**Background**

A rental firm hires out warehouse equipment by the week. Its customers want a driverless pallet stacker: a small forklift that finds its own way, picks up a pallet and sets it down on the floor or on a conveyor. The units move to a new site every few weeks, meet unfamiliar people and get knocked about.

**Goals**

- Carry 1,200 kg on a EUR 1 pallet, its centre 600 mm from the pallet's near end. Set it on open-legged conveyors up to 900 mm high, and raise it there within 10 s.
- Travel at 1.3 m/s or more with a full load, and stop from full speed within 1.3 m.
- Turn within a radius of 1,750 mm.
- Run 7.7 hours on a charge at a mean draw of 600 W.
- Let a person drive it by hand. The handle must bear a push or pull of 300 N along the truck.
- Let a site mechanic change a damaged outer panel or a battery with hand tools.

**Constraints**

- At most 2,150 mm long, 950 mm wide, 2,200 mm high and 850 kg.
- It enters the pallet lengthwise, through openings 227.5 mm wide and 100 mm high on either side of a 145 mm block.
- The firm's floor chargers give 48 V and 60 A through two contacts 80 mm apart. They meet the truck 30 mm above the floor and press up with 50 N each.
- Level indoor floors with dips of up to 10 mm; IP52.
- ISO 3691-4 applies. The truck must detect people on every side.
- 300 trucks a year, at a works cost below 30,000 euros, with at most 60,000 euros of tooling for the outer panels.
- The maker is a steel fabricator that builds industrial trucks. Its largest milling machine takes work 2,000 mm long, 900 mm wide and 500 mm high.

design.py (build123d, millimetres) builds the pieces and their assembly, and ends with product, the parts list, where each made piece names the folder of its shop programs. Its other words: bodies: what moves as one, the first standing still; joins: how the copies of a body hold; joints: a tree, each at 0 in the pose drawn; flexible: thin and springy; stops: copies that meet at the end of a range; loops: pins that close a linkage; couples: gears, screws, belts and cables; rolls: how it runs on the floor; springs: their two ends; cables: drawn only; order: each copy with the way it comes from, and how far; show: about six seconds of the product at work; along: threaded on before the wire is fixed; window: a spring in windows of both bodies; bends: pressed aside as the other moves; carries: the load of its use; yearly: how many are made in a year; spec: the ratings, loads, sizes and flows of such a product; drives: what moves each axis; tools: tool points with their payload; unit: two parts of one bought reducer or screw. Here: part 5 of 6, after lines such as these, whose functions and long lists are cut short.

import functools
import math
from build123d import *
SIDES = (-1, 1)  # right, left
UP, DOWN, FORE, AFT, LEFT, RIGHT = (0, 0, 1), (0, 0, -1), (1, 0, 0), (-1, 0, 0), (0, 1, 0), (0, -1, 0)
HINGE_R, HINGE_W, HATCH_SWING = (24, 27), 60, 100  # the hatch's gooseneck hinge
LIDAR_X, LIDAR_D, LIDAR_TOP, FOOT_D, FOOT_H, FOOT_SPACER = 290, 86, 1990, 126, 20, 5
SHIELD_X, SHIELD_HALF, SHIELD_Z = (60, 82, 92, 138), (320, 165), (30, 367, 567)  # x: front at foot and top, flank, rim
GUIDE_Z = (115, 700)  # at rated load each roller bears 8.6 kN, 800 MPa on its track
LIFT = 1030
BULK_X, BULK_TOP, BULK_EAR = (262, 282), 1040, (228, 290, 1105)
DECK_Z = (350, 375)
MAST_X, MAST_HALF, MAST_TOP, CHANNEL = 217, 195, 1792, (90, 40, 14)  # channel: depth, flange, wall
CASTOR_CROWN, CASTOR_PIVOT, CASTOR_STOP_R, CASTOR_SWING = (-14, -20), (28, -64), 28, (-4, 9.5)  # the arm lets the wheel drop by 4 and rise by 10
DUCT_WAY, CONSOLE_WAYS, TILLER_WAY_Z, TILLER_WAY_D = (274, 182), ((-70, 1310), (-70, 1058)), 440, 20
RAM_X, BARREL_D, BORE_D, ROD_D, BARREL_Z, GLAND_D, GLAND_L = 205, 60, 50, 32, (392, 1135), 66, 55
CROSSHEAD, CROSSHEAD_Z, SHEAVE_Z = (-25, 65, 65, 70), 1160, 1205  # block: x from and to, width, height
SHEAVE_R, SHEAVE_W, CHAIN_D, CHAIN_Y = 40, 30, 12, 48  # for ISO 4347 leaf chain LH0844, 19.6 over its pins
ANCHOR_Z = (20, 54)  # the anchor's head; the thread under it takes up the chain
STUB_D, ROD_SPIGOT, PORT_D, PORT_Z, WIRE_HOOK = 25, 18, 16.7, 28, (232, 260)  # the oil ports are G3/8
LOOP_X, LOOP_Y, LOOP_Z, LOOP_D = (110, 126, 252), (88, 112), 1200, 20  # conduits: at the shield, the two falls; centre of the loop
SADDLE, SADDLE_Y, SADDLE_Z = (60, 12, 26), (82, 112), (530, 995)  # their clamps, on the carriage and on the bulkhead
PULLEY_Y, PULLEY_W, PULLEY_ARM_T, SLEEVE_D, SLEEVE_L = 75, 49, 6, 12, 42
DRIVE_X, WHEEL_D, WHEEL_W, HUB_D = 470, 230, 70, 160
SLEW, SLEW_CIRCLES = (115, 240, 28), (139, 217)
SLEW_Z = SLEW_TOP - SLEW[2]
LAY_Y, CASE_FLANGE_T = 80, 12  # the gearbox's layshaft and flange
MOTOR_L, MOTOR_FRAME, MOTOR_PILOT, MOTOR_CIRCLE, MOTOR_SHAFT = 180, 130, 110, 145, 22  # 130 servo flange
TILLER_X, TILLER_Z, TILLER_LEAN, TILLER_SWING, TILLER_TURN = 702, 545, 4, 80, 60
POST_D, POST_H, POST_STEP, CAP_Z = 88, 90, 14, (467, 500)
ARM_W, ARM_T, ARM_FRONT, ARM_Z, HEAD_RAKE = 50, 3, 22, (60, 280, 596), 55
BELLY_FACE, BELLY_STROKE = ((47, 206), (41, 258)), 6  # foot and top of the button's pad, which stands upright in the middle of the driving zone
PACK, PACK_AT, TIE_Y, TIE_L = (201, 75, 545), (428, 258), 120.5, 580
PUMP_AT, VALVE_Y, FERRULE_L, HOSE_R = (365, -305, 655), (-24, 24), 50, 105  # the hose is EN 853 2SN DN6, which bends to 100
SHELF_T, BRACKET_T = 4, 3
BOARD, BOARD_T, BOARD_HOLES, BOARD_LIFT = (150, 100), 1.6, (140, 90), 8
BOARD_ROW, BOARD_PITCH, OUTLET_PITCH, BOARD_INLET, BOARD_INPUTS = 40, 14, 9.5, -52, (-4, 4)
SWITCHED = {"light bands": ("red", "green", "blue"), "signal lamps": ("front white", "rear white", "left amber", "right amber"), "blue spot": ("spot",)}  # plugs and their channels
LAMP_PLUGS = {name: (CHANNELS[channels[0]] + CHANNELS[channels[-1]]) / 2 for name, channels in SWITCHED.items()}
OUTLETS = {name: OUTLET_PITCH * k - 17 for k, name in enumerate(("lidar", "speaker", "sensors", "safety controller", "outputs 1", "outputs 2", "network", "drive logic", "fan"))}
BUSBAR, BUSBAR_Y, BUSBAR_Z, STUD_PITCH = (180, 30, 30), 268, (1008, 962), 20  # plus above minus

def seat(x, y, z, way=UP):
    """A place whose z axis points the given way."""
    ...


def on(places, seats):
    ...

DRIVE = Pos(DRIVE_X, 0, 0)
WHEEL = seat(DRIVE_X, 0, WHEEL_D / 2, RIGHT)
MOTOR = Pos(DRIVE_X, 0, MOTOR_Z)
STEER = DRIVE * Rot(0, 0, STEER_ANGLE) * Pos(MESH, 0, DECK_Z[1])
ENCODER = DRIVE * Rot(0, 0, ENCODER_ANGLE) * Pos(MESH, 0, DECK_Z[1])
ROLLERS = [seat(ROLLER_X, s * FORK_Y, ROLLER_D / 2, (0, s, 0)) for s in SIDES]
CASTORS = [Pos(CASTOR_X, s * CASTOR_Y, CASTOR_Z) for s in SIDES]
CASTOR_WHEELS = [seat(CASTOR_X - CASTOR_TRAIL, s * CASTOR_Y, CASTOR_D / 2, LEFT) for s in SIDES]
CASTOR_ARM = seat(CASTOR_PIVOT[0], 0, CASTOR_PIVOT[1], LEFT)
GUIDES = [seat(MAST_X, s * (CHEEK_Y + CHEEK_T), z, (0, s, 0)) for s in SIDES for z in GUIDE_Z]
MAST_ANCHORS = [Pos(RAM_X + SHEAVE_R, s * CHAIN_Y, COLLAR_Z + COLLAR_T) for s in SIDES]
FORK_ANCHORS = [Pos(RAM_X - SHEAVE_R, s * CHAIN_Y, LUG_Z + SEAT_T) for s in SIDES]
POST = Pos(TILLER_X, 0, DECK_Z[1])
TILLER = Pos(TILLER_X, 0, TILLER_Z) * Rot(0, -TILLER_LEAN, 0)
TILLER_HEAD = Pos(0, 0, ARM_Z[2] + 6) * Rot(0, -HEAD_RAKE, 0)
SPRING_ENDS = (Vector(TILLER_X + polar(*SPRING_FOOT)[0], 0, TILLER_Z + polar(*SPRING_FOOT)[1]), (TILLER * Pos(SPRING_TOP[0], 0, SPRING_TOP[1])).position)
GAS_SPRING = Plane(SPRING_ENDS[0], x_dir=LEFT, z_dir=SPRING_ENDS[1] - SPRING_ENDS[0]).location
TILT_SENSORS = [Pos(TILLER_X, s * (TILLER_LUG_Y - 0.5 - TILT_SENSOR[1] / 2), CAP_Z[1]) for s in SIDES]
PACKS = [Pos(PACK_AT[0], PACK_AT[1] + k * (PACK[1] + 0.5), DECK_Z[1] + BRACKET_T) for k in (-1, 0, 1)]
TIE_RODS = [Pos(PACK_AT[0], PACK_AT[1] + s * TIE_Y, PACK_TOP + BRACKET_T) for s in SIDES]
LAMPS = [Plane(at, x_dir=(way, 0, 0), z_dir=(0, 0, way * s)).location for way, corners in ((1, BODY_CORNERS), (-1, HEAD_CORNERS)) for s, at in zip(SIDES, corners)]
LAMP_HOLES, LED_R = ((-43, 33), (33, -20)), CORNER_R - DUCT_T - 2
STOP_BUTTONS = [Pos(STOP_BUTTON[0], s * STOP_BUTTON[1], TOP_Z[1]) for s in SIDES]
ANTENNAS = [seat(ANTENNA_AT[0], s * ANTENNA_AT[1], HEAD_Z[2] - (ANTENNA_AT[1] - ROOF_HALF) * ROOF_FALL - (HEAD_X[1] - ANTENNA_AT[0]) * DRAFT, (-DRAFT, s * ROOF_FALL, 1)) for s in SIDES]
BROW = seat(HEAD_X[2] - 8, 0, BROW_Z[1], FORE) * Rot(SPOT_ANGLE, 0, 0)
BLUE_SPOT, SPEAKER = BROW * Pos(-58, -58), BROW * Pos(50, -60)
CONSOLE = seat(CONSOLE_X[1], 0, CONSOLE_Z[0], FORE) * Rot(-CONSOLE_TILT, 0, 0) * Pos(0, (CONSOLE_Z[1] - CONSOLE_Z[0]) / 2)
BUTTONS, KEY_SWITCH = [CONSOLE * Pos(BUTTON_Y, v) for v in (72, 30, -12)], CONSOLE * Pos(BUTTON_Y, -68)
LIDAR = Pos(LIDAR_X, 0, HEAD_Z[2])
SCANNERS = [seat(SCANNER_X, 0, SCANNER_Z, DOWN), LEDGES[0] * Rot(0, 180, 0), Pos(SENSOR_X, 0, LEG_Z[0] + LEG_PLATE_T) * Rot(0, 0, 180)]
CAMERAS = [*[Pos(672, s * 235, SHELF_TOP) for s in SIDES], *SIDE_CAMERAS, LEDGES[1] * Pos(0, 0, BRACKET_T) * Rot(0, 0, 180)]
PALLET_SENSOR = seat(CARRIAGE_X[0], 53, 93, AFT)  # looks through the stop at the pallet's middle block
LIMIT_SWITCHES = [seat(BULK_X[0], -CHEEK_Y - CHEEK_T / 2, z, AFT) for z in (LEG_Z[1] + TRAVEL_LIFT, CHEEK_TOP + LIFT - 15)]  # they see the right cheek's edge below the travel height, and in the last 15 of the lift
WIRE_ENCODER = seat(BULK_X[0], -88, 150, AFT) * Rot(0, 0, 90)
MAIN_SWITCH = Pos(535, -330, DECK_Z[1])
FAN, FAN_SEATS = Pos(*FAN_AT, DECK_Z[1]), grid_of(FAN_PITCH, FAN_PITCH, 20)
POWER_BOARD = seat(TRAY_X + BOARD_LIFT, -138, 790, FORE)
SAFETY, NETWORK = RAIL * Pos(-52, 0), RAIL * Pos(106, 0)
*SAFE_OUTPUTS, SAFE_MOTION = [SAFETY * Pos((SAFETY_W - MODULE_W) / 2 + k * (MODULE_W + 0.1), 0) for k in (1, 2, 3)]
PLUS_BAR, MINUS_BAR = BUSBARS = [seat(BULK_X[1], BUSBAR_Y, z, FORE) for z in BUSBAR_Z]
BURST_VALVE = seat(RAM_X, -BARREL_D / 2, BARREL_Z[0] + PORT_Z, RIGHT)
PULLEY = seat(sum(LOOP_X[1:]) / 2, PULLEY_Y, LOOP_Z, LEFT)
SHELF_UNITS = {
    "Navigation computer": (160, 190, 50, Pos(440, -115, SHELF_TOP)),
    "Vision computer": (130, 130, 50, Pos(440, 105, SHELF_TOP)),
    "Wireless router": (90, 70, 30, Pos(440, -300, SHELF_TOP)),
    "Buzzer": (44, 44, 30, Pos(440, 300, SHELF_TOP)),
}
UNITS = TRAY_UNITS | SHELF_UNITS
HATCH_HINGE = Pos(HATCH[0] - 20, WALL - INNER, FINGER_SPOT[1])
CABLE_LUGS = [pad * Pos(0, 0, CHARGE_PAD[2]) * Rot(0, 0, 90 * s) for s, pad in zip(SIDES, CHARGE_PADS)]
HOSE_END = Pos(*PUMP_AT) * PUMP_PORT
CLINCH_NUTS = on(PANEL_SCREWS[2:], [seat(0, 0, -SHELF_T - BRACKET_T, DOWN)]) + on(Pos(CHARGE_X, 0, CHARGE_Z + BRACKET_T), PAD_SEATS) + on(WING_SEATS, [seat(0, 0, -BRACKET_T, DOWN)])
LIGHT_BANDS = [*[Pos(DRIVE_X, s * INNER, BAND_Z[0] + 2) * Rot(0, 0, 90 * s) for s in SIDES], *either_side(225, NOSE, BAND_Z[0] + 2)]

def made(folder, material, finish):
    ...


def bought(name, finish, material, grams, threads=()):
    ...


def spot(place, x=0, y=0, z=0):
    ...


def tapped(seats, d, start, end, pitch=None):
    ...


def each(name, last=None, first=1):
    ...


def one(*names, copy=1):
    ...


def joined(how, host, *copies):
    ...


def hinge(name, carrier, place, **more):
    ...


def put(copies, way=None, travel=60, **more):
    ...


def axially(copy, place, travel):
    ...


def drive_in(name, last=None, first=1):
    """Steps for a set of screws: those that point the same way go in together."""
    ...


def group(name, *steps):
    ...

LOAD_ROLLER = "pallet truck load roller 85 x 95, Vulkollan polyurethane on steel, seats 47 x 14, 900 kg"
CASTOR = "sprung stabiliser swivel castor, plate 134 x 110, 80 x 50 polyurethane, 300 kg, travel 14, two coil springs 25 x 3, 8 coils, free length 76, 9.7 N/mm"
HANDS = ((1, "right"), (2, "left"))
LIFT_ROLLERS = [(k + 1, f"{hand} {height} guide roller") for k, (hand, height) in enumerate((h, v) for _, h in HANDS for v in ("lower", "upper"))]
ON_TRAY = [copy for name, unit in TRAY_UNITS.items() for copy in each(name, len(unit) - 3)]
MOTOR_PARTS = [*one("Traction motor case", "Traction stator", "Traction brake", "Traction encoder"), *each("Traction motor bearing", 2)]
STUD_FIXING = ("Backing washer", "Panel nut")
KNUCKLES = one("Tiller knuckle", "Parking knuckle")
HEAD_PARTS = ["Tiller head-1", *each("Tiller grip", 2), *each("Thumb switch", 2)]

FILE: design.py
BODIES = {
    "chassis": ["Bulkhead-1"],
    "carriage": ["Carriage plate-1", *each("Carriage cheek", 2), *each("Chain lug", 2), *each("Fork", 2), *each("Fork rib", 4), *each("Fork heel", 4), *each("Fork nose", 2), "Pallet stop-1", *each("Sensor ledge", 2),
                 *each("Guide stub", 4), *each("Guide cap", 4), *each("Chain anchor", 4, 3), *each("Anchor nut", 4, 3), *each("Anchor lock nut", 4, 3), *one("Safety scanner", "Scanner window", copy=2), "Depth camera-5", "Pallet sensor-1", "Sensor nut-3", "Shield-1",
                 *each("Scanner screw", 4, 3), *each("Camera screw", 10, 9), *each("Ledge screw"), *each("Shield screw"), *one("Wire hook screw", "Wire hook nut", "Conduit saddle", "Saddle screw")],
    "ram": [*one("Piston rod", "Crosshead", "Sheave axle", "Guide bush", "Pulley arm", "Pulley sleeve", "Pulley washer", "Pulley screw"), *each("Circlip", 2), *each("Crosshead set screw"), *each("Pulley arm screw")],
    "conduit pulley": ["Conduit pulley-1"],
    "drive unit": [*one("Slewing inner ring", "Ring gear", "Motor adapter", "Gearbox case"), *MOTOR_PARTS, *each("Ring gear screw"), *each("Gearbox screw"), *each("Adapter screw"), *each("Motor screw", 4)],
    "drive wheel": [*one("Gearbox output", "Drive wheel centre", "Drive tyre"), *each("Wheel bolt")],
    "layshaft": ["Gearbox layshaft-1"],
    "traction rotor": one("Traction rotor", "Gearbox input", "Brake disc"),
    "steering pinion": one("Steering shaft", "Steering pinion", "Pinion washer", "Pinion screw"),
    "steering rotor": ["Steering rotor-1"],
    "encoder pinion": one("Encoder shaft", "Encoder pinion", "Encoder set screw"),
    "tiller swivel": [*one("Tiller spindle", "Swivel stop pin", "Tiller pivot pin", "Tiller stop pin", "Tiller magnet", "Centring pin"), *each("Tiller lug", 2), *each("Tilt sensor", 2), *each("Tilt sensor screw"),
                      *each("Spacer sleeve", 2), "Circlip-3", *each("Pivot circlip", 2), *each("Pin circlip", 2)],
    "tiller": [*one("Tiller arm", "Gas spring pin"), *KNUCKLES, *each("Spacer sleeve", 4, 3), *each("Pin circlip", 4, 3), *HEAD_PARTS, *each("Tiller head screw")],
    "spring barrel": ["Gas spring barrel-1"],
    "spring rod": ["Gas spring rod-1"],
    "belly button": ["Belly button-1"],
    "hatch": one("Hatch", "Hinge arm"),
    **{f"{hand} sheave": one("Sheave", "Sheave bush", copy=k) for k, hand in HANDS},
    **{f"{hand} load roller": [*one("Load roller core", "Load roller tyre", copy=k), *each("Roller bearing outer ring", 2 * k, 2 * k - 1)] for k, hand in HANDS},
    **{f"{hand} castor": [f"Castor fork-{k}", *each("Castor spring", 2 * k, 2 * k - 1)] for k, hand in HANDS},
    **{f"{hand} castor arm": [f"Castor arm-{k}"] for k, hand in HANDS},
    **{f"{hand} castor wheel": [f"Castor wheel-{k}"] for k, hand in HANDS},
    **{name: [f"Guide roller-{k}"] for k, name in LIFT_ROLLERS},
}

JOINTS = [
    hinge("steering", "chassis", DRIVE * Pos(0, 0, SLEW_Z + SLEW[2] / 2), moves="drive unit", range=[-90, 90]),
    hinge("traction", "drive unit", WHEEL * Rot(180, 0, 0), moves="drive wheel"),
    {"name": "lift", "type": "slide", "on": "chassis", "moves": "carriage", "at": [MAST_X, 0, sum(GUIDE_Z) / 2], "axis": UP, "range": [0, LIFT]},
    {"name": "ram", "type": "slide", "on": "chassis", "moves": "ram", "at": [RAM_X, 0, BARREL_Z[1]], "axis": UP, "range": [0, LIFT / 2]},
    hinge("conduit pulley", "ram", PULLEY * Pos(0, 0, PULLEY_W / 2)),
    hinge("layshaft", "drive unit", DRIVE * Pos(0, LAY_Y, WHEEL_D)),
    hinge("traction rotor", "drive unit", MOTOR),
    hinge("steering pinion", "chassis", STEER),
    hinge("steering rotor", "chassis", STEER * Pos(0, 0, 130)),
    hinge("encoder pinion", "chassis", ENCODER),
    hinge("tiller swivel", "chassis", POST * Pos(0, 0, POST_H / 2), range=[-TILLER_TURN, TILLER_TURN], after={"tiller": 60}, holds_by="hand"),
    hinge("tiller", "tiller swivel", seat(TILLER_X, 0, TILLER_Z, LEFT), range=[0, TILLER_SWING], holds_by="hand"),  # let go, the gas spring raises it to its stop
    hinge("spring barrel", "tiller", seat(*SPRING_ENDS[1], LEFT)),
    hinge("spring rod", "spring barrel", GAS_SPRING, type="slide", range=[0, 35]),
    hinge("belly button", "tiller", TILLER * TILLER_HEAD * seat(0, 0, 236, AFT), type="slide", range=[0, BELLY_STROKE], holds_by="hand"),
    hinge("hatch", "chassis", HATCH_HINGE * Rot(180, 0, 0), range=[0, HATCH_SWING], holds_by=one("Hinge leaf", "Hinge arm")),
    *[hinge(f"{hand} sheave", "ram", seat(RAM_X, s * CHAIN_Y, SHEAVE_Z, LEFT)) for s, (_, hand) in zip(SIDES, HANDS)],
    *[hinge(f"{hand} load roller", "chassis", seat(*spot(ROLLERS[k - 1]), LEFT)) for k, hand in HANDS],
    *[hinge(f"{hand} castor", "chassis", CASTORS[k - 1] * Pos(0, 0, -22)) for k, hand in HANDS],
    *[hinge(f"{hand} castor arm", f"{hand} castor", CASTORS[k - 1] * CASTOR_ARM, range=list(CASTOR_SWING), holds_by="load") for k, hand in HANDS],
    *[hinge(f"{hand} castor wheel", f"{hand} castor arm", CASTOR_WHEELS[k - 1]) for k, hand in HANDS],
    *[hinge(name, "carriage", GUIDES[k - 1] * Pos(0, 0, 17)) for k, name in LIFT_ROLLERS],
]

JOINS = [
    # MAG fillet welds, with legs of 8 on the heavy plates and 6 on the collar; the beads aren't drawn
    *joined("weld", "Bulkhead-1", *one("Base plate", "Scanner plate", "Cylinder seat", "Seat gusset", "Cylinder collar"), *each("Side frame", 2), *each("Leg bar", 4), *each("Leg plate", 4), *each("Upright", 2), *each("Leg gusset", 2), *each("Guard post", 2)),
    ["Leg gusset-1", "Leg bar-1", "weld"], ["Leg gusset-2", "Leg bar-4", "weld"],
    *joined("weld", "Deck-1", *each("Stop post", 2)), *[[*one("Deck lug", "Side frame", copy=k), "weld"] for k, _ in HANDS],
    *joined("weld", "Cylinder seat-1", "Seat gusset-1"), *joined("weld", "Scanner plate-1", *each("Leg bar", 3, 2)),
    *[join for k, _ in HANDS for plate in (k, k + 2) for join in joined("weld", f"Leg plate-{plate}", *each("Leg bar", 2 * k, 2 * k - 1))],
    *[[f"Upright-{k}", f"Leg plate-{k + 2}", "weld"] for k, _ in HANDS],
    *joined("weld", "Mast top-1", *each("Head cheek", 2), *each("Mast tab", 2)),
    *joined("weld", "Carriage plate-1", *each("Carriage cheek", 2), *each("Chain lug", 2), *each("Fork", 2), *each("Fork rib", 4), *each("Fork heel", 4)),
    *[join for k, _ in HANDS for join in joined("weld", f"Carriage cheek-{k}", *each("Guide stub", 2 * k, 2 * k - 1))],
    *[join for k, _ in HANDS for join in joined("weld", f"Fork-{k}", f"Fork nose-{k}", "Pallet stop-1", *each("Fork rib", 2 * k, 2 * k - 1), *each("Fork heel", 2 * k, 2 * k - 1))],
    *joined("weld", "Tiller spindle-1", *each("Tiller lug", 2)), *joined("weld", "Tiller arm-1", *KNUCKLES),
    # Press fits
    *joined("press", "Recess panel-1", *each("Clinch nut", 2), *each("Clinch nut", 10, 5)), *joined("press", "Charging hanger-1", *each("Clinch nut", 4, 3)),
    *[[f"Roller bearing outer ring-{k}", f"Load roller core-{(k + 1) // 2}", "press"] for k in range(1, 5)],
    *[[*one("Sheave bush", "Sheave", copy=k), "press"] for k, _ in HANDS],
    *[[*one("Axle pin", "Roller axle", copy=k), "press"] for k, _ in HANDS],
    ["Guide bush-1", "Crosshead-1", "press"], *joined("press", "Tiller spindle-1", *one("Swivel stop pin", "Centring pin")), *joined("press", "Tiller post-1", *each("Tiller bush", 2)),
    # Acrylic or polyurethane adhesive; lamps, screen, grille, seals and edge guards are self-adhesive
    *joined("glue", "Band-1", *each("Cover block", 6), *each("Light band", 4), *each("Side pane", 2)), *joined("glue", "Console-1", *each("Adhesive bed", 2), *each("Console pocket", 2), "Screen-1"),
    *[[*one("Console block", "Adhesive bed", copy=k), "glue"] for k, _ in HANDS],
    *joined("glue", "Head front-1", *each("Head tab", 2)), *joined("glue", "Right door-1", *one("Hinge leaf", "Front pane")), ["Hinge arm-1", "Hatch-1", "glue"], ["Front pane-2", "Left door-1", "glue"],
    ["Edge guard-1", "Base plate-1", "glue"], ["Edge guard-2", "Deck-1", "glue"],
    ["Mast seal-1", "Console plate-1", "glue"], ["Outlet grille-1", "Shelf-1", "glue"], *joined("glue", "Deck-1", *each("Sill seal", 2)), *joined("glue", "Top cover-1", "Front seal-1", *each("Side seal", 2)),
    *[[*one("Lens seal", "Lens", copy=k), "glue"] for k in range(1, 5)],
    *joined("glue", "Bulkhead-1", *each("Pillar seal", 2), *each("Door seal", 2), "Harness plug-1"),
    *[[*one(seal, host), "glue"] for seal, host in (("Foot seal", "Deck"), ("Grille seal", "Recess panel"), ("Hatch seal", "Right door"), ("Frame seal", "Side frame"), ("Head seal", "Head front"), ("Console seal", "Console plate"))],
    *joined("glue", "Top cover-1", *one("Left ear", "Right ear"), *each("Button doubler", 2)), ["Tiller magnet-1", "Tiller spindle-1", "glue"],
    *[join for k in range(1, 5) for join in joined("glue", f"Lamp housing-{k}", *one("Lens", "Signal lamp", copy=k))],
    # Spring clips of bought units
    *joined("clamp", "DIN rail-1", *one("Safety controller", "Safe motion module", "Ethernet switch"), *each("Safe output module", 2)),
    *[[*one("Emergency stop contacts", "Emergency stop button", copy=k), "clamp"] for k, _ in HANDS],
]

ORDER = [
    # Chassis weldment
    put("Bulkhead-1"),
    *[step for k, hand in HANDS for step in (
        group(f"{hand} leg", put(f"Leg bar-{2 * k - 1}"), put([f"Leg plate-{k}", f"Leg plate-{k + 2}"], LEFT), put(f"Leg bar-{2 * k}", LEFT)), put(f"@{hand} leg", AFT))],
    *[put(copies, AFT, 150) for copies in ("Scanner plate-1", "Cylinder seat-1", "Seat gusset-1", "Cylinder collar-1", each("Upright", 2), each("Leg gusset", 2), each("Guard post", 2))],
    *[step for s, (k, hand) in zip(SIDES, HANDS) for step in (group(f"{hand} side frame", put(f"Side frame-{k}"), put(f"Deck lug-{k}", (0, -s, 0))), put(f"@{hand} side frame", FORE))],
    put("Base plate-1", FORE),
    # It is coated before anything else goes on; then the skirt is screwed on and the cable ways are lined
    put("Skirt-1", FORE, 560), *drive_in("Skirt screw"),
    put(each("Bulkhead grommet", 3), FORE, 25), put("Edge guard-1", UP, 30), put("Wire encoder-1", AFT, 100), put(each("Busbar", 2), FORE), *drive_in("Chassis unit screw", 10, 5), put("Limit switch-1", AFT), put("Sensor nut-1", FORE, 20),
    # Load rollers and castors
    *[step for s, (k, hand) in zip(SIDES, HANDS) for step in (
        group(f"{hand} roller", put(one("Load roller core", "Load roller tyre", copy=k)),
              *[put(one("Roller bearing inner ring", "Roller bearing outer ring", copy=2 * k - j), (0, s - 2 * j * s, 0), 20) for j in (0, 1)]),
        put(f"@{hand} roller", UP, 100), put(each("Roller washer", 2 * k, 2 * k - 1), UP), put(f"Roller axle-{k}", (0, s, 0), 130), put(f"Axle pin-{k}", DOWN),
        put(f"Castor shim-{k}", DOWN, 100), put([*one("Castor plate", "Castor fork", "Castor arm", "Castor wheel", copy=k), *each("Castor spring", 2 * k, 2 * k - 1)], DOWN, 100))],
    put(each("Castor screw", 8), DOWN, 135),
    # The deck is fitted out on the bench, where a straight driver reaches both its sides; it slides in under the side frames, on sealant
    group("spindle", put("Tiller spindle-1"), put(each("Tiller lug", 2), UP), put(one("Swivel stop pin", "Centring pin"), DOWN), put("Tiller magnet-1", DOWN), put(each("Tilt sensor", 2), UP, 80), *drive_in("Tilt sensor screw")),
    group("post", put("Tiller post-1"), put("Tiller bush-1", DOWN), put("Tiller bush-2", UP), put("Centring spring-1", UP), put("Thrust washer-1", UP), put("@spindle", UP, 100), put("Circlip-3", DOWN, 20)),
    group("front scanner", put("Scanner hanger-1"), put(one("Safety scanner", "Scanner window"), DOWN), *drive_in("Scanner screw", 2)),
    *[group(f"{hand} side camera", put(f"Camera stirrup-{k}"), put(f"Depth camera-{k + 2}", UP), *drive_in("Camera screw", 2 * k + 4, 2 * k + 3)) for k, hand in HANDS],
    group("deck", put("Deck-1"), put(each("Stop post", 2), DOWN),  # then machined and coated
          put(one("Front deck grommet", "Left deck grommet"), UP, 30), put("Edge guard-2", UP, 30),
          put(one("Steering gearbox", "Steering shaft", "Steering motor", "Steering rotor"), UP, 100), *drive_in("Motor screw", 8, 5), put("Steering pinion-1", DOWN, 40), put("Pinion washer-1", DOWN, 20), *drive_in("Pinion screw"),
          put(one("Steering encoder", "Encoder shaft"), UP, 90), *drive_in("Chassis unit screw", 2), put("Filter fan-1", UP), *drive_in("Fan screw"),
          put("Encoder pinion-1", DOWN, 45), *drive_in("Encoder set screw"), put(one("Drive nip guard", "Encoder nip guard"), DOWN, 75), *drive_in("Nip guard screw"),
          put("Tiller angle sensor-1", UP), put("Sensor nut-4", DOWN, 22), put("@post", UP), *drive_in("Tiller post screw"),
          put("@front scanner", DOWN), *drive_in("Hanger screw", 2), *[put(f"@{hand} side camera", DOWN) for _, hand in HANDS], *drive_in("Stirrup screw")),
    put("@deck", FORE, 500), *drive_in("Deck screw"), put("Harness plug-1", UP, 30), put("Main switch-1", UP), *drive_in("Chassis unit screw", 4, 3),
    # Drive unit and pump
    group("wheel drive", put(one("Slewing outer ring", "Slewing inner ring")), put("Ring gear-1", DOWN), *drive_in("Ring gear screw"),
          put(one("Gearbox case", "Gearbox input", "Gearbox layshaft", "Gearbox output"), DOWN, 100), *drive_in("Gearbox screw"), put(one("Drive wheel centre", "Drive tyre"), RIGHT, 160), *drive_in("Wheel bolt")),
    put("@wheel drive", DOWN, 380), *drive_in("Slewing ring screw"), put("Motor adapter-1", UP), *drive_in("Adapter screw"), put([*MOTOR_PARTS, *one("Traction rotor", "Brake disc")], UP, 80), *drive_in("Motor screw", 4),
    put(one("Pump block", "Pump motor", "Oil tank"), UP, 680), *drive_in("Pump screw"), put("Hose fitting-1", LEFT, 20),
    # Charging pads and the scanner between the legs
    group("charging hanger", put("Charging hanger-1"), put(each("Clinch nut", 4, 3), UP)),
    group("pads", put("Insulator-1"), put(each("Charging pad", 2), DOWN), *drive_in("Pad screw"), put(each("Cable lug", 2), UP), *drive_in("Lug screw"), put("@charging hanger", UP), *drive_in("Insulator screw")), put("@pads", DOWN, 100), *drive_in("Hanger screw", 4, 3),
    put(one("Safety scanner", "Scanner window", copy=3), UP), *drive_in("Leg scanner screw"),
    # Rear covers
    put(one("Right guard", "Left guard"), AFT, 130), *drive_in("Guard screw"),
    put(each("Cover standoff", 6), AFT, 15), put(one("Right pillar", "Left pillar"), AFT, 80), *drive_in("Pillar screw"), put(each("Pillar seal", 2), UP),
    # Lift
    *[group(f"anchor {k}", put(f"Chain anchor-{k}"), put(f"Anchor lock nut-{k}", DOWN)) for k in range(1, 5)],
    put("@anchor 1", UP), put("@anchor 2", UP), put(each("Anchor nut", 2), DOWN), put("Guide rod-1", UP), *drive_in("Guide rod screw"),
    put(one("Cylinder barrel", "Cylinder gland", "Piston rod"), UP, 620), *drive_in("Cylinder set screw"), put("Burst valve-1", path=[[0, -16, 0], [-100, 0, 0]]),
    *[group(f"{hand} fork", put(f"Fork-{k}"), put(each("Fork rib", 2 * k, 2 * k - 1), DOWN, 80), put(f"Fork nose-{k}", AFT)) for k, hand in HANDS],
    group("carriage", put("Carriage plate-1"), put(each("Carriage cheek", 2), FORE), put(each("Chain lug", 2), FORE, 120), put("@right fork", AFT), put("@left fork", AFT), put(each("Fork heel", 4), AFT), put("Pallet stop-1", UP, 100),
          put(each("Guide stub", 2), RIGHT, 30), put(each("Guide stub", 4, 3), LEFT, 30),  # then coated
          *[axially(copy, GUIDES[k - 1], 30) for k, _ in LIFT_ROLLERS for copy in one("Guide roller", "Guide cap", copy=k)],
          put("@anchor 3", UP), put("@anchor 4", UP), put(each("Anchor nut", 4, 3), DOWN),
          put("Wire hook nut-1", LEFT, 16), put("Wire hook screw-1", LEFT, 22), put("Pallet sensor-1", AFT), put("Sensor nut-3", AFT),
          group("fork scanner", put("Sensor ledge-1"), put(one("Safety scanner", "Scanner window", copy=2), DOWN), *drive_in("Scanner screw", 4, 3)), put("@fork scanner", AFT),
          group("fork camera", put("Sensor ledge-2"), put("Depth camera-5", UP), *drive_in("Camera screw", 10, 9)), put("@fork camera", AFT), *drive_in("Ledge screw"),
          put("Conduit saddle-1", AFT), *drive_in("Saddle screw", 1), put("Shield-1", UP, 620), *drive_in("Shield screw")),
    put("@carriage", UP, 1800), *drive_in("Lift stop screw"),
    group("crosshead", put("Crosshead-1"), put("Guide bush-1", UP), put("Sheave axle-1", LEFT, 120), *drive_in("Crosshead set screw", 2, 2),
          *[step for s, (k, hand) in zip(SIDES, HANDS) for step in (
              group(f"{hand} sheave", put(f"Sheave-{k}"), put(f"Sheave bush-{k}", LEFT)), put(f"@{hand} sheave", (0, s, 0)), put(f"Circlip-{k}", (0, s, 0), 20))],
          put("Pulley arm-1", DOWN), *drive_in("Pulley arm screw"), *[put(copy, LEFT) for copy in one("Pulley sleeve", "Conduit pulley", "Pulley washer")], *drive_in("Pulley screw")),
    put("@crosshead", UP, 660), *drive_in("Crosshead set screw", 1), put("Conduit saddle-2", AFT, 120), *drive_in("Saddle screw", 2, 2),
    # Electrics; chains, hose and leads go in as their units do, and have no steps
    group("tray", put("Electronics tray-1"), put(ON_TRAY, FORE), *drive_in("Tray unit screw"), put("DIN rail-1", FORE), *drive_in("Rail screw"), put("Safety controller-1", RIGHT, 260),
          *[put(copy, LEFT, 260) for copy in (*each("Safe output module", 2), *one("Safe motion module", "Ethernet switch"))],
          put(each("Board standoff", 4), FORE), put("Power board-1", FORE), *drive_in("Board screw")),
    put("@tray", UP, 680), *drive_in("Tray screw"),
    put("Battery tray-1", UP, 100), put(each("Tie rod", 2), UP), put(each("Tie rod sleeve", 2), UP, 580), put(each("Battery", 3), UP, 700), put("Battery clamp-1", UP), put(each("Tie rod nut", 2), UP, 30),
    group("recess panel", put("Recess panel-1"), put(each("Clinch nut", 2), DOWN), *[axially(each("Clinch nut", k + 2, k), CLINCH_NUTS[k], 20) for k in (5, 8)]),
    put("Foot seal-1", UP), put("@recess panel", UP, 700), *drive_in("Recess panel screw"), put("Tiller grommet-1", FORE, 20),
    group("mast guard", put("Console plate-1"), put(each("Console grommet", 2), FORE, 20), put("Mast pane-1", AFT), *drive_in("Mast pane screw", 6)), put("@mast guard", UP, 100), *drive_in("Console plate screw"),
    # Lower covers
    group("band", put("Band-1"), put(each("Cover block", 6), UP), put(each("Side pane", 2), DOWN, 100), put(each("Light band", 4), DOWN)), put("@band", FORE, 560), *drive_in("Band screw"),
    *[group(f"lamp {k}", put(f"Lamp housing-{k}"), axially(f"Signal lamp-{k}", LAMPS[k - 1] * Rot(0, 0, 45) * seat(0, 0, 0, FORE), -60)) for k in range(1, 5)],
    group("shelf", put("Shelf-1"), put(each("Shelf grommet", 3), UP), put(one(*SHELF_UNITS), UP), *drive_in("Shelf unit screw"), put(each("Depth camera", 2), UP), *drive_in("Camera screw", 4), put("@lamp 1", UP), put("@lamp 2", UP),
          *[put(each("Lamp screw", 2 * k, 2 * k - 1), path=[[0, 0, 7], [-40, -40 * s, 0], [0, 0, 60]]) for s, (k, _) in zip(SIDES, HANDS)]),
    put("@shelf", UP, 100), *drive_in("Shelf screw"),
    put(one("Right mast cover", "Left mast cover"), UP, 740), *drive_in("Mast cover screw"), put("Mast seal-1", FORE, 66), put("Outlet grille-1", UP), put("Grille seal-1", FORE, 20), put(each("Sill seal", 2), FORE), put(one("Frame seal", "Door seal"), RIGHT), put("Door seal-2", LEFT),
    group("right door", put("Right door-1"), put("Hatch seal-1", RIGHT), put(one("Hinge leaf", "Hinge arm"), LEFT), put("Hatch-1", RIGHT), put("Front pane-1", AFT, 20)), group("left door", put("Left door-1"), put("Front pane-2", AFT, 20)),
    put("@right door", (1, -0.4, 0), 250), put("@left door", (1, 0.4, 0), 250), *drive_in("Door screw"),
    # Top cover and console
    group("top cover", put("Top cover-1"), put(one("Left ear", "Right ear"), AFT), put(each("Button doubler", 2), DOWN), *[put(one("Emergency stop button", "Emergency stop head", copy=k), UP) for k, _ in HANDS],
          put(each("Emergency stop nut", 2), DOWN), put(each("Emergency stop contacts", 2), DOWN), put(["Front seal-1", *each("Side seal", 2)], DOWN)),
    put("@top cover", UP, 760), *drive_in("Top cover screw"),
    group("console", put("Console-1"), *[axially(copies, CONSOLE, 40) for copies in ("Screen-1", each("Sealing washer", 8, 5), [*each("Push button", 3), "Key switch-1"])], *[axially(each(name, 8, 5), CONSOLE, -40) for name in STUD_FIXING], put(each("Adhesive bed", 2), AFT), put(each("Console block", 2), AFT), put(each("Console pocket", 2), AFT)),
    put("Console seal-1", FORE), put("@console", FORE), *drive_in("Console screw"),
    # Head
    group("mast top", put("Mast top-1"), put("Head cheek-1", RIGHT), put("Head cheek-2", LEFT), put(each("Mast tab", 2), DOWN), put("Limit switch-2", AFT), put("Sensor nut-2", FORE, 30)),
    put("@mast top", UP, 100), *drive_in("Mast top screw"), *drive_in("Mast pane screw", 8, 7),
    put("@lamp 3", UP), put("@lamp 4", UP), *drive_in("Lamp screw", 8, 5), put("Lidar bracket-1", UP), *drive_in("Lidar bracket screw"), put("Lidar grommet-1", UP),
    group("head front", put("Head front-1"), *[axially(copies, BROW, 20) for copies in (each("Sealing washer", 4, 3), one("Blue spot", "Speaker"))], *[axially(each(name, 4, 3), BROW, -30) for name in STUD_FIXING], put(each("Head tab", 2), AFT), put("Head seal-1", AFT)),
    group("head back", put("Head back-1"), *[axially(f"{name}-{k}", ANTENNAS[k - 1], way) for k, _ in HANDS for name, way in (("Sealing washer", 30), ("Antenna", 30), ("Backing washer", -30), ("Panel nut", -30))]),
    put("@head front", FORE, 100), put("@head back", AFT, 220), *drive_in("Head screw"),
    group("lidar", put("Lidar foot-1"), put(one("Lidar base", "Lidar window", "Lidar cap"), UP), *drive_in("Lidar screw")), put(each("Lidar spacer", 4), UP), put("@lidar", UP), *drive_in("Lidar foot screw"),
    *[step for k, lamp in enumerate(LAMPS, 1) for way in [lamp * Rot(0, 0, 45) * seat(0, 0, 0, FORE)] for step in (axially(f"Lens-{k}", way, 40), axially(f"Lens seal-{k}", way, 40))],
    # Tiller
    group("tiller", put("Tiller arm-1"), put(KNUCKLES, AFT, 100), put(one("Gas spring barrel", "Gas spring rod"), AFT, 100), put(each("Spacer sleeve", 4, 3), AFT), put("Gas spring pin-1", LEFT), put("Pin circlip-3", RIGHT, 10), put("Pin circlip-4", LEFT, 10),
          axially([*HEAD_PARTS, "Belly button-1"], TILLER, 70), *drive_in("Tiller head screw")),
    put("@tiller", UP, 120), put(each("Spacer sleeve", 2), FORE), put(one("Tiller pivot pin", "Tiller stop pin"), LEFT, 68),  # a clamp holds the gas spring 7 in
    put(one("Pivot circlip", "Pin circlip"), RIGHT, 10), put(one("Pivot circlip", "Pin circlip", copy=2), LEFT, 10),
]


def leaving(place, x, y, z, way, run):
    """A cable's end on a unit, and the first corner straight out from it."""
    end = place * seat(x, y, z, way)
    return [end.position, (end * Pos(0, 0, run)).position]


def socket(name, u, row, run, copy=0):
    _, height, depth, *places = UNITS[name]
    return leaving(places[copy], u, row * (height / 2 - 11), depth, UP, run)


def port(name, y, z, run):
    return leaving(UNITS[name][3], -UNITS[name][0] / 2 - 4, y, z, AFT, run)


def plug(name, run):
    return leaving(POWER_BOARD, (LAMP_PLUGS | OUTLETS)[name], BOARD_ROW if name in SWITCHED else -BOARD_ROW, BOARD_T, UP, run)


def pole(k, x, y, run):
    return leaving(PACKS[k], 68 + x, y, PACK[2] + 14, UP, run)


def bar_stud(bar, k, run, way=UP):
    """A lead leaves a busbar's cover through its face, or downward."""
    return leaving(bar, STUD_PITCH * k, way[1] * BUSBAR[1] / 2, BUSBAR[2] if way == UP else 18, way, run)


def terminal(module, u, v, run):
    return leaving(module, u, v, 100 if abs(v) < 30 else 80, UP, run)


def conduit(k, end, y, run):
    return leaving(Pos(CONDUIT_ENDS[k][end]), 0, y, 0, DOWN, run)


def lamp_lead(k, z, run):
    return leaving(LAMPS[k], -29, LED_R, z, RIGHT, run)


def lead(d, start, corners, end, finish="black rubber", moving=(), radius=None):
    """A cable, rounded at its corners. The bodies in moving carry its first points, the chassis the rest."""
    points = [*start, *map(Vector, corners), *reversed(end)]
    carriers = [*moving, *["chassis"] * len(points)]
    runs = [b - a for a, b in zip(points, points[1:])]
    turns = [0, *[math.tan(math.radians(a.get_angle(b)) / 2) for a, b in zip(runs, runs[1:])], 0]
    room = [(run.length - 2) / (a + b + 1e-9) for run, a, b in zip(runs, turns, turns[1:])]
    setback = [turn * min(radius or 5 * d, a, b) for turn, a, b in zip(turns, [0, *room], [*room, 0])]
    through = [[carriers[k + j], list(points[k + j] + run.normalized() * setback[k + j] * (1 - 2 * j)), list(run.normalized())] for k, run in enumerate(runs) for j in (0, 1)]
    return {"d": d, "finish": finish, "through": through}


def reeved(d, finish, y, falls, centre_z, rising, falling):
    """From points on the carriage up, over a wheel on the ram, and down through points on the chassis."""
    over = [["ram", [falls[0], y, centre_z], UP], ["ram", [sum(falls) / 2, y, centre_z + (falls[1] - falls[0]) / 2], FORE], ["ram", [falls[1], y, centre_z], DOWN]]
    return {"d": d, "finish": finish, "through": [*[["carriage", point, UP] for point in rising], *over, *[["chassis", point, DOWN] for point in falling]]}


RED, ORANGE, YELLOW, GREEN, GREY = (f"{colour} plastic" for colour in ("red", "orange", "yellow", "green", "grey"))
NAVIGATION, VISION, ROUTER, BUZZER = SHELF_UNITS
CONDUIT_ENDS = [[Vector(x, y, z - SADDLE[1]) for x, z in zip(LOOP_X[::2], SADDLE_Z)] for y in SADDLE_Y]

# Rails
#   48 V: three packs in parallel, each by its own pair of 25 mm2 cores to the two busbars. Every return runs to the minus bar by itself.
#   48 V, 125 A fuse: plus bar, fuse and main switch, in 35 mm2. The charging pads join behind the switch, and are dead until contactor 3 closes.
#   48 V drives, 150 A: behind contactors 1 and 2 in series. Contactor 1 closes first, and the precharge relay fills the drives before 2 does.
#   48 V, 30 A branch fuses, in 6 mm2: one ahead of the contactors for both converters, one behind them for the steering drive.
#   24 V, 12.5 A: converter, through the power board's fuses.
#   12 V, 12.5 A: converter, for the computers; they feed the screen and, by USB, the cameras.
#   The power button works the packs' remote on/off, and so every rail; the packs tell the computers to shut down first.
# Loads
#   Traction motor, 120 A peak: traction drive. Its encoder: the drive and the safe motion module. Each has a loop over the steering axis.
#   Steering motor, 36 A peak, with its encoder: steering drive, by one hybrid cable. Steering encoder: the drive and the safe motion module.
#   Pump motor, 90 A, and proportional lowering valve: pump controller.
#   Brake, 1.2 A, and contactor 1: safe output module 1. Seat valve and contactor 2: module 2. Both poles are switched, and the mirror contacts read back.
#   Precharge relay and contactor 3: safety controller. Lamps (five cores), light bands (four cores), blue spot, speaker and fan: power board.
#   Stop buttons, scanners, limit switches, wire encoder, pallet sensor, tiller and its sensors, buttons, key and buzzer: safety controller, which feeds them.
#   A stop opens contactors 1 and 2, sets the drives' safe torque off, drops the brake and shuts both valves; so does a tiller outside its driving zone, in manual mode.
#   Below the travel height the carriage masks the flanks. Until the lower limit switch and the wire encoder both report that height, the safe motion
#   module allows automatic travel only straight (steering within 3 degrees) and at 0.3 m/s, into or out of a pallet, so that no flank swings out.
#   Lidar: power board and navigation computer. Cameras: the two computers. Antennas: router.
#   CAN 1: navigation computer, traction drive, steering drive, pump controller, safety controller. CAN 2: navigation computer and the packs.
#   The logic of the three drives is fed with 24 V, and stays up in a stop.
# The 48 V cores and the pump motor's two are single; the link between the converters, and each other cable, carries both poles.
# Plugs, ties and the leads inside the two conduits aren't drawn
CABLES = [
    # Leaf chains, conduits, oil hose and draw wire; the chains are drawn round
    *[reeved(CHAIN_D, "blackened steel", s * CHAIN_Y, (RAM_X - SHEAVE_R, RAM_X + SHEAVE_R), SHEAVE_Z, *[[spot(anchor, z=ANCHOR_Z[1])] for anchor in anchors]) for s, *anchors in zip(SIDES, FORK_ANCHORS, MAST_ANCHORS)],
    *[reeved(LOOP_D, "black plastic", y, LOOP_X[1:], LOOP_Z, [list(low), [low.X, low.Y, SHIELD_Z[2] + 30]], [[high.X, high.Y, BULK_TOP], list(high)]) for y, (low, high) in zip(LOOP_Y, CONDUIT_ENDS)],
    {"d": 1, "finish": "steel", "through": [["chassis", spot(WIRE_ENCODER, -30, 0, BULK_X[0] - WIRE_HOOK[0]), UP], ["carriage", [WIRE_HOOK[0], WIRE_ENCODER.position.Y, WIRE_HOOK[1] - 3], UP]]},
    lead(14, leaving(BURST_VALVE, 30, 0, 18, FORE, 170), [], leaving(HOSE_END, 0, 0, FERRULE_L, UP, 152), radius=HOSE_R),
    # 48 V
    *[lead(9, pole(k, x, 0, rise), [], bar_stud(bar, 3 * k - 3, 40), finish) for k in range(3) for bar, x, rise, finish in ((PLUS_BAR, 1, 71, RED), (MINUS_BAR, -12, 40, "black rubber"))],
    lead(11, bar_stud(PLUS_BAR, -4, 45), [(370, 120, 960)], socket("Main fuse", 0, 1, 70), RED),
    lead(11, socket("Main fuse", 0, -1, 71), [(444, -97, 685)], leaving(MAIN_SWITCH, -15, 0, 135, UP, 143), RED),
    lead(11, leaving(MAIN_SWITCH, 20, 0, 135, UP, 28), [(449, -64, 630)], socket("Contactor", 0, -1, 56), RED),
    lead(11, socket("Contactor", -8, 1, 40), [], socket("Contactor", 2, 1, 40, 1), RED),
    lead(4, socket("Contactor", 18, 1, 16, 1), [], socket("Precharge relay", 5, 1, 42), RED),
    lead(4, socket("Precharge relay", 4, -1, 42), [], socket("Contactor", 19, -1, 16, 1), RED),
    lead(9, socket("Contactor", 8, -1, 28, 1), [(386, 0, 615)], socket("Traction drive", -50, 1, 11), RED),
    lead(9, socket("Contactor", -5, -1, 34, 1), [(378, -137, 626)], socket("Pump controller", 28, 1, 20), RED),
    lead(6, socket("Contactor", -17, -1, 24, 1), [], socket("Branch fuse", 0, 1, 56, 1), RED),
    lead(6, socket("Branch fuse", 0, -1, 28, 1), [], socket("Steering drive", -20, 1, 24), RED),
    lead(6, socket("Contactor", 17, -1, 24), [], socket("Branch fuse", 0, 1, 56), RED),
    lead(6, socket("Branch fuse", 0, -1, 30), [(354, 108, 690)], socket("Converter 12 V", 2, -1, 28), RED),
    lead(6, socket("Converter 12 V", -15, -1, 28), [], socket("Converter 24 V", 15, -1, 28)),
    lead(6, bar_stud(MINUS_BAR, -4, 7, RIGHT), [(336, 127, 812)], socket("Converter 12 V", 18, -1, 27)),
    lead(9, bar_stud(MINUS_BAR, -2, 24, RIGHT), [(288, 151, 531), (314, 140, 514), (337, 127, 514), (378, 126, 534)], socket("Traction drive", 30, -1, 131)),
    lead(6, bar_stud(MINUS_BAR, 1, 479, RIGHT), [(294, 127, 439), (339, -12, 471)], socket("Steering drive", -24, -1, 24)),
    lead(9, bar_stud(MINUS_BAR, 2, 528, RIGHT), [(287, 139, 380), (383, -145, 425)], socket("Pump controller", -25, -1, 25)),
    lead(9, leaving(CABLE_LUGS[0], 14, 0, 26, UP, 35), [(615, -54, 100), (600, -192, 87), (322, -212, 86), (322, -213, 380), (431, -191, 484)], socket("Contactor", -12, -1, 36, 2), RED),
    lead(9, socket("Contactor", 14, 1, 75, 2), [], socket("Contactor", -15, -1, 85), RED),
    lead(9, leaving(CABLE_LUGS[1], 14, 0, 26, UP, 22), [(629, 40, 112), (619, -193, 106), (322, -221, 101), (306, -225, 170), (294, 179, 249), (301, 200, 370), (305, 214, 454)], bar_stud(MINUS_BAR, -1, 139, RIGHT)),
    # CAN, with the packs' remote on/off
    *[lead(4, pole(k, 14, 8, 22), [], pole(k + 1, 14, -8, 22), GREEN) for k in range(2)],
    lead(4, pole(0, 14, -8, 60), [(480, 100, 1000), (335, -40, 1005)], port(NAVIGATION, 62, 32, 24), GREEN),
    lead(4, port(NAVIGATION, 88, 32, 24), [(324, -19, 1023), (355, 124, 937), (372, 110, 713)], socket("Traction drive", 8, 1, 14), GREEN),
    lead(4, socket("Traction drive", -45, -1, 20), [], socket("Steering drive", 10, -1, 35), GREEN),
    lead(4, socket("Steering drive", -9, 1, 30), [], socket("Pump controller", 14, -1, 24), GREEN),
    lead(4, socket("Pump controller", 2, -1, 82), [], terminal(SAFETY, -46, -38, 38), GREEN),
    # Motors, encoders, brake and valves
    lead(14, leaving(MOTOR, 78, 0, MOTOR_L - 10, UP, 150), [(540, 10, 833), (411, 112, 850)], socket("Traction drive", 52, 1, 50), ORANGE, ["drive unit"] * 2),
    lead(6, leaving(MOTOR, 0, 0, MOTOR_L + 82, UP, 50), [(457, 5, 790), (385, 45, 790)], socket("Traction drive", -10, 1, 55), GREEN, ["drive unit"] * 2),
    lead(5, leaving(MOTOR, 0, -14, MOTOR_L + 82, UP, 60), [(470, -30, 880)], terminal(SAFE_MOTION, 0, -15, 50), YELLOW, ["drive unit"] * 2),
    lead(5, leaving(MOTOR, 0, -42, MOTOR_L + 48, UP, 90), [(475, -65, 880)], terminal(SAFE_OUTPUTS[0], 0, -15, 50), YELLOW, ["drive unit"] * 2),
    lead(9, leaving(STEER, 0, 0, 200, UP, 28), [(405, -91, 614)], socket("Steering drive", 22, 1, 13), ORANGE),
    lead(5, leaving(ENCODER, 0, 0, 44, UP, 25), [(395, -30, 450)], socket("Steering drive", 28, -1, 25), GREEN),
    lead(5, leaving(ENCODER, 0, -14, 44, UP, 6), [(346, 134, 507), (352, 137, 718), (399, 30, 842)], terminal(SAFE_MOTION, 0, -38, 14), YELLOW),
    lead(9, leaving(Pos(*PUMP_AT), 0, 25, 237, UP, 36), [(380, -215, 928)], socket("Pump controller", -28, 1, 38), ORANGE),
    lead(9, leaving(Pos(*PUMP_AT), 0, -25, 237, UP, 66), [(441, -225, 942), (440, -200, 761), (376, -161, 681)], socket("Pump controller", -10, 1, 41), ORANGE),
    lead(4, leaving(Pos(*PUMP_AT), 100, VALVE_Y[0], -18, DOWN, 100), [(450, -230, 500)], socket("Pump controller", -10, -1, 70), GREY),
    lead(4, leaving(Pos(*PUMP_AT), 100, VALVE_Y[1], 18, UP, 150), [(448, -201, 880)], terminal(SAFE_OUTPUTS[1], 0, 10, 40), YELLOW),
    # 24 V and 12 V
    lead(4, leaving(NETWORK, 12, 38, 65, UP, 32), [(385, -60, 1022), (330, -222, 1020), (330, -224, 1068)], port(ROUTER, 8, 15, 40), GREY),
    lead(6, socket("Converter 24 V", -15, -1, 30), [(335, -110, 725)], leaving(POWER_BOARD, BOARD_INLET, -BOARD_ROW, BOARD_T + 9, UP, 31), GREY),
    lead(5, socket("Converter 12 V", 15, 1, 19), [(340, 119, 951)], port(VISION, 15, 14, 36), GREY),
    lead(5, socket("Converter 12 V", -15, 1, 17), [(351, 67, 981), (340, -28, 1021)], port(NAVIGATION, 85, 14, 20), GREY),
    lead(4, plug("safety controller", 105), [], terminal(SAFETY, 20, -38, 35), GREY),
    lead(4, plug("sensors", 105), [], terminal(SAFETY, 4, -38, 35), GREY),
    lead(4, plug("network", 85), [], leaving(NETWORK, -10, -38, 65, UP, 30), GREY),
    lead(4, plug("drive logic", 12), [(341, -48, 675), (324, -54, 638)], leaving(UNITS["Steering drive"][3], 28, 55, 22, LEFT, 6), GREY),
    lead(4, socket("Steering drive", 10, 1, 38), [], socket("Traction drive", -38, 1, 39), GREY),
    lead(4, socket("Steering drive", -31, 1, 14), [], socket("Pump controller", 10, 1, 37), GREY),
    lead(4, plug("outputs 1", 90), [], terminal(SAFE_OUTPUTS[0], -5, -38, 25), GREY),
    lead(4, plug("outputs 2", 90), [], terminal(SAFE_OUTPUTS[1], -5, -38, 25), GREY),
    lead(4, plug("fan", 27), [(340, 87, 731), (380, 101, 431), (528, 118, 399)], leaving(FAN, -20, -60, 10, RIGHT, 24), GREY),
    lead(6, leaving(POWER_BOARD, BOARD_INPUTS[0] + 10, -BOARD_INPUTS[1], BOARD_T, UP, 95), [], terminal(SAFETY, -14, -38, 25), YELLOW),
    # Safety circuit
    lead(5, socket("Contactor", 14, 1, 30), [], terminal(SAFE_OUTPUTS[0], 5, -38, 35), YELLOW),
    lead(5, socket("Contactor", -14, 1, 50, 1), [], terminal(SAFE_OUTPUTS[1], 5, -38, 45), YELLOW),
    lead(4, socket("Contactor", -10, 1, 25, 2), [], terminal(SAFETY, -32, -38, 25), YELLOW),
    lead(4, leaving(UNITS["Precharge relay"][3], 0, 28, 20, LEFT, 19), [], terminal(SAFETY, 34, -38, 22), YELLOW),
    lead(5, leaving(STOP_BUTTONS[0], 0, 0, -50, DOWN, 58), [(331, -249, 1099), (300, -223, 1017)], leaving(SAFETY, -56, 36, 30, AFT, 35), YELLOW),
    lead(5, leaving(STOP_BUTTONS[1], 0, 0, -50, DOWN, 29), [(315, 116, 1071), (320, 115, 1014)], leaving(SAFETY, 45, 46, 25, LEFT, 34), YELLOW),
    lead(6, leaving(SCANNERS[0], -26, 51, 12, LEFT, 171), [(670, -222, 420), (342, -226, 420)], leaving(SAFETY, -56, -36, 54, AFT, 48), YELLOW),
    lead(6, leaving(SCANNERS[2], -46, 30, 24, AFT, 50), [(196, -30, 218), (305, -30, 218), (303, -218, 260)], leaving(SAFETY, -56, -36, 15, AFT, 42), YELLOW),
    lead(5, leaving(WIRE_ENCODER, 0, -28, 28, RIGHT, 22), [(234, -39, 209), (296, -39, 209), (303, -228, 225)], leaving(SAFETY, -56, -20, 15, AFT, 52), YELLOW),
    lead(4, leaving(LIMIT_SWITCHES[0], 0, 0, -37, DOWN, 17), [(308, -222, 225)], leaving(SAFETY, -56, -28, 24, AFT, 44), YELLOW),
    lead(4, leaving(LIMIT_SWITCHES[1], 0, 0, -37, DOWN, 17), [(310, -174, 1737), (283, -204, 1708), (280, -202, 1074), (304, -228, 1054), (319, -196, 1017)], leaving(SAFETY, -40, 46, 42, LEFT, 7), YELLOW),
    lead(4, leaving(POST, 0, 0, -44.5, DOWN, 25), [(648, 0, 305), (648, -150, 305), (662, -232, 305), (662, -232, 410), (352, -232, 410)], leaving(SAFETY, -56, -24, 64, AFT, 52), YELLOW),

    lead(6, leaving(TILLER, -6, 0, ARM_Z[2] - 58, DOWN, 280), [(662, 0, 720), (680, 0, 600), (684, 0, 530), (640, 0, 510), (640, 0, TILLER_WAY_Z), (578, 0, TILLER_WAY_Z), (578, -220, 431), (360, -220, 431)],
         leaving(SAFETY, -56, -10, 72, AFT, 42), moving=[*["tiller"] * 4, "tiller swivel"]),
    *[lead(2.5, leaving(sensor, -24, 0, 3, AFT, 18), [(632, 6 * y, 495), (632, y, TILLER_WAY_Z + 5), (578 - y, y, TILLER_WAY_Z + 5), (578 - y, y - 220, 437), (368, y - 220, 437)],
           leaving(SAFETY, -56, -y, 80, AFT, 42 - y), YELLOW, ["tiller swivel"] * 2) for sensor, y in zip(TILT_SENSORS, (-3, 3))],
    lead(6, leaving(SCANNERS[1], 0, 51, 24, LEFT, 37), [(100, 88, 340)], conduit(1, 0, -3, 98), YELLOW, ["carriage"] * 5),
    lead(4, leaving(PALLET_SENSOR, 0, 0, -22, DOWN, 18), [(160, 51, 124), (110, 51, 124), (110, 97, 124), (108, 97, 335)], conduit(1, 0, 3, 98), moving=["carriage"] * 8),
    lead(7, conduit(1, 1, 0, 6), [(245, 97, 896), (330, 97, 912), (365, 65, 965)], leaving(SAFETY, 40, 46, 62, LEFT, 31), YELLOW),
    lead(5, leaving(SAFETY, 48, -46, 72, RIGHT, 30), [(405, -45, 760), (400, 20, 620)], socket("Traction drive", -28, 1, 30), YELLOW),
    lead(4, socket("Traction drive", -25, -1, 25), [(365, -20, 530)], socket("Steering drive", -6, -1, 25), YELLOW),
    lead(4, socket("Steering drive", 0, 1, 20), [(352, -115, 550)], socket("Pump controller", 26, -1, 18), YELLOW),
    # Console
    lead(6, leaving(CONSOLE, CONSOLE_WAYS[0][0], -54, -24, DOWN, 69), [(264, -72, 1053)], port(NAVIGATION, 41, 12, 60)),
    lead(4, leaving(KEY_SWITCH, 0, -4, -24, DOWN, 14), [(298, -58, 1314), (274, -64, 1304), (273, -71, 1067), (310, -49, 1051)], leaving(SAFETY, 30, 46, 40, LEFT, 30) + [Vector(315, -50, 1020)]),
    *[lead(3, leaving(a, 0, -4, -24, DOWN, 18), [], leaving(b, 0, 4, -24, DOWN, 18)) for a, b in zip(BUTTONS[1:], [BUTTONS[2], KEY_SWITCH])],
    lead(4, leaving(BUTTONS[0], 0, 0, -24, DOWN, 14), [(301, -53, 1325), (272, -81, 1297), (259, -83, 1075), (306, -58, 1061), (325, -7, 1026), (464, 262, 1014)], pole(2, 14, 8, 9)),
    # Ethernet and cameras
    lead(5, leaving(NETWORK, -14, 20, 85, UP, 36), [], terminal(SAFETY, 36, 20, 21), GREEN),
    lead(5, leaving(NETWORK, -10, 46, 42, LEFT, 11), [(335, -34, 1022)], port(NAVIGATION, 75, 30, 18), GREEN),
    lead(5, leaving(NETWORK, 14, 20, 85, UP, 22), [(380, 100, 1000), (325, 118, 1012)], port(VISION, 10, 30, 46), GREEN),
    lead(5, leaving(NETWORK, 0, 38, 65, UP, 25), [(378, -60, 1015), (338, -232, 1012), (338, -234, 1062)], port(ROUTER, 20, 15, 30), GREEN),
    lead(5, leaving(CAMERAS[0], -12, 0, 12, AFT, 92), [(545, -234, 1053), (540, 70, 1056)], leaving(UNITS[VISION][3], 65, -35, 12, FORE, 1)[:1]),
    lead(5, leaving(CAMERAS[1], -12, 0, 12, AFT, 80), [], leaving(UNITS[VISION][3], 65, 35, 12, FORE, 45)),
    lead(5, leaving(CAMERAS[2], 0, -47, 12, RIGHT, 50), [(311, -234, 290), (312, -232, 870), (328, -214, 1000), (328, -212, 1078)], port(NAVIGATION, -50, 34, 24)),
    lead(5, leaving(CAMERAS[3], 0, 47, 12, LEFT, 9), [(309, 200, 299), (305, 163, 935), (322, 150, 1014)], port(VISION, 38, 14, 32)),
    lead(5, leaving(CAMERAS[4], 0, -47, 12, RIGHT, 35), [], conduit(0, 0, 0, 12), moving=["carriage"] * 4),
    lead(5, conduit(0, 1, 0, 33), [(243, 92, 908), (316, 87, 908), (330, 127, 1000)], port(VISION, 26, 32, 34)),
    # Head, through the mast covers
    lead(6, leaving(LIDAR, -10, -3, FOOT_H, DOWN, 59), [(272, -175, 1850), (272, -184, 1051)], port(NAVIGATION, -62, 10, 46), GREEN),
    lead(4, leaving(LIDAR, -10, 4, FOOT_H, DOWN, 76), [(280, -176, 1822), (280, -177, 1062), (318, -218, 1062), (320, -216, 951), (325, -195, 845)], plug("lidar", 39), GREY),
    lead(4, leaving(BLUE_SPOT, 0, 0, -16, DOWN, 22), [(280, -186, 1845), (277, -186, 1064), (310, -226, 1064), (330, -226, 985), (335, -195, 862)], plug("blue spot", 45), GREY),
    lead(4, leaving(SPEAKER, 0, 0, -16, DOWN, 12), [(278, 174, 1822), (278, 169, 1073), (311, 146, 1056), (318, 125, 982), (342, 76, 839), (348, -92, 777)], plug("speaker", 9), GREY),
    lead(3, leaving(SPEAKER, 0, 4, -16, DOWN, 25), [(271, 178, 1848), (266, 175, 1054)], port(VISION, 52, 32, 25)),
    lead(3, leaving(ANTENNAS[0], 0, 0, -16, DOWN, 22), [(270, -189, 1845), (270, -195, 1052), (300, -215, 1050), (305, -300, 1046)], port(ROUTER, -5, 12, 38)),
    lead(3, leaving(ANTENNAS[1], 0, 0, -16, DOWN, 22), [(269, 80, 1835), (266, -179, 1835), (266, -186, 1045), (296, -228, 1047), (298, -330, 1050)], port(ROUTER, -20, 12, 63)),
    # Lamps, light bands and buzzer
    lead(4, lamp_lead(0, 4, 30), [(400, -365, 1060), (328, -240, 1075), (330, -238, 980), (325, -188, 868)], plug("signal lamps", 28), GREY),
    lead(4, lamp_lead(0, -4, 57), [(568, -250, 1072), (561, 250, 1072)], lamp_lead(1, -4, 60), GREY),
    lead(4, lamp_lead(1, 4, 21), [(475, 236, 1087), (272, 182, 1067), (268, 188, 1829)], lamp_lead(3, 4, 23), GREY),
    lead(4, lamp_lead(3, -4, 70), [(154, 60, 1825), (150, -60, 1825)], lamp_lead(2, 0, 70), GREY),
    lead(4, port(BUZZER, 0, 12, 50), [(324, 146, 1066), (322, 140, 995)], leaving(SAFETY, 50, 46, 12, LEFT, 24), GREY),
    lead(4, leaving(LIGHT_BANDS[0], -4, -120, 5, RIGHT, 30), [(296, -212, 245), (314, -209, 467), (314, -217, 480), (312, -217, 800)], plug("light bands", 22), GREY),
    *[lead(4, leaving(LIGHT_BANDS[k], -4, -120 * s, 5, (0, -s, 0), 120), [], leaving(LIGHT_BANDS[k + 2], -4, 120 * s, 5, (0, s, 0), 25)) for k, s in enumerate(SIDES)],
    lead(4, leaving(LIGHT_BANDS[2], -4, 110, 10, UP, 50), [], leaving(LIGHT_BANDS[3], -4, -110, 10, UP, 50)),
]

product = {
    "name": "Autonomous pallet stacker, 1200 kg",
    "yearly": 300,
    "pieces": {
        "Bulkhead": made("bulkhead", "structural steel S355", "#59636b paint"),
        "Base plate": made("base_plate", "structural steel S355", "#59636b paint"),
        "Scanner plate": made("scanner_plate", "structural steel S355", "#59636b paint"),
        "Cylinder seat": made("cylinder_seat", "structural steel S355", "#59636b paint"),
        "Seat gusset": made("seat_gusset", "structural steel S355", "#59636b paint"),
        "Cylinder collar": made("cylinder_collar", "structural steel S355", "#59636b paint"),
        "Deck": made("deck", "structural steel S355", "#59636b paint") | {"threads": tapped(on(TIE_RODS, [Pos(0, 0, -PACK[2] - 2 * BRACKET_T)]), 8, 0, DECK_Z[1] - DECK_Z[0])},
        "Skirt": made("skirt", "mild steel S235", "#59636b paint"),
        "Side frame": made("side_frame", "structural steel S355", "#59636b paint"),
        "Deck lug": made("deck_lug", "structural steel S355", "#59636b paint"),
        "Leg bar": made("leg_bar", "structural steel S355", "#33383d paint"),
        "Leg plate": made("leg_plate", "structural steel S355", "#33383d paint"),
        "Leg gusset": made("leg_gusset", "structural steel S355", "#33383d paint"),
        "Upright": made("upright", "structural steel S355", "#444c53 paint"),
        "Stop post": made("stop_post", "mild steel S235", "#59636b paint"),
        "Guard post": made("guard_post", "mild steel S235", "#59636b paint"),
        "Mast top": made("mast_top", "structural steel S355", "#59636b paint"),
        "Head cheek": made("head_cheek", "structural steel S355", "#59636b paint"),
        "Mast tab": made("mast_tab", "structural steel S355", "#59636b paint"),
        "Lidar bracket": made("lidar_bracket", "mild steel S235", "zinc steel"),
        "Guide rod": made("guide_rod", "stainless steel 304", "chrome"),
        "Roller axle": made("roller_axle", "alloy steel 42CrMo4", "blackened steel"),
        "Load roller core": bought(LOAD_ROLLER, "steel", "steel", 1060),
        "Load roller tyre": bought(LOAD_ROLLER, "#c98a35 plastic", "polyurethane", 320),
        "Roller bearing inner ring": {"bought": "BEARING 6204"},
        "Roller bearing outer ring": {"bought": "BEARING 6204"},
        "Roller washer": bought("spacer ring 20 x 28 x 1.8", "steel", "steel", 4),
        "Axle pin": bought("spring pin ISO 8752 5 x 45", "blackened steel", "spring steel", 4),
        "Castor plate": bought(CASTOR, "zinc steel", "steel", 1050),
        "Castor shim": made("castor_shim", "mild steel S235", "zinc steel"),
        "Castor fork": bought(CASTOR, "zinc steel", "steel", 640),
        "Castor arm": bought(CASTOR, "zinc steel", "steel", 460),
        "Castor spring": bought(CASTOR, "blackened steel", "spring steel", 38),
        "Castor wheel": bought(CASTOR, "black plastic", "polyurethane on cast iron", 1000),
        "Carriage plate": made("carriage_plate", "structural steel S355", "#33383d paint"),
        "Carriage cheek": made("carriage_cheek", "structural steel S355", "#33383d paint"),
        "Chain lug": made("chain_lug", "structural steel S355", "#33383d paint"),
        "Fork": made("fork", "structural steel S355", "#454c52 paint"),
        "Fork heel": made("fork_heel", "structural steel S355", "#454c52 paint"),
        "Fork rib": made("fork_rib", "structural steel S355", "#454c52 paint"),
        "Fork nose": made("fork_nose", "mild steel S235", "#454c52 paint"),
        "Pallet stop": made("pallet_stop", "mild steel S235", "#454c52 paint"),
        "Sensor ledge": made("sensor_ledge", "steel DC01", "black paint"),
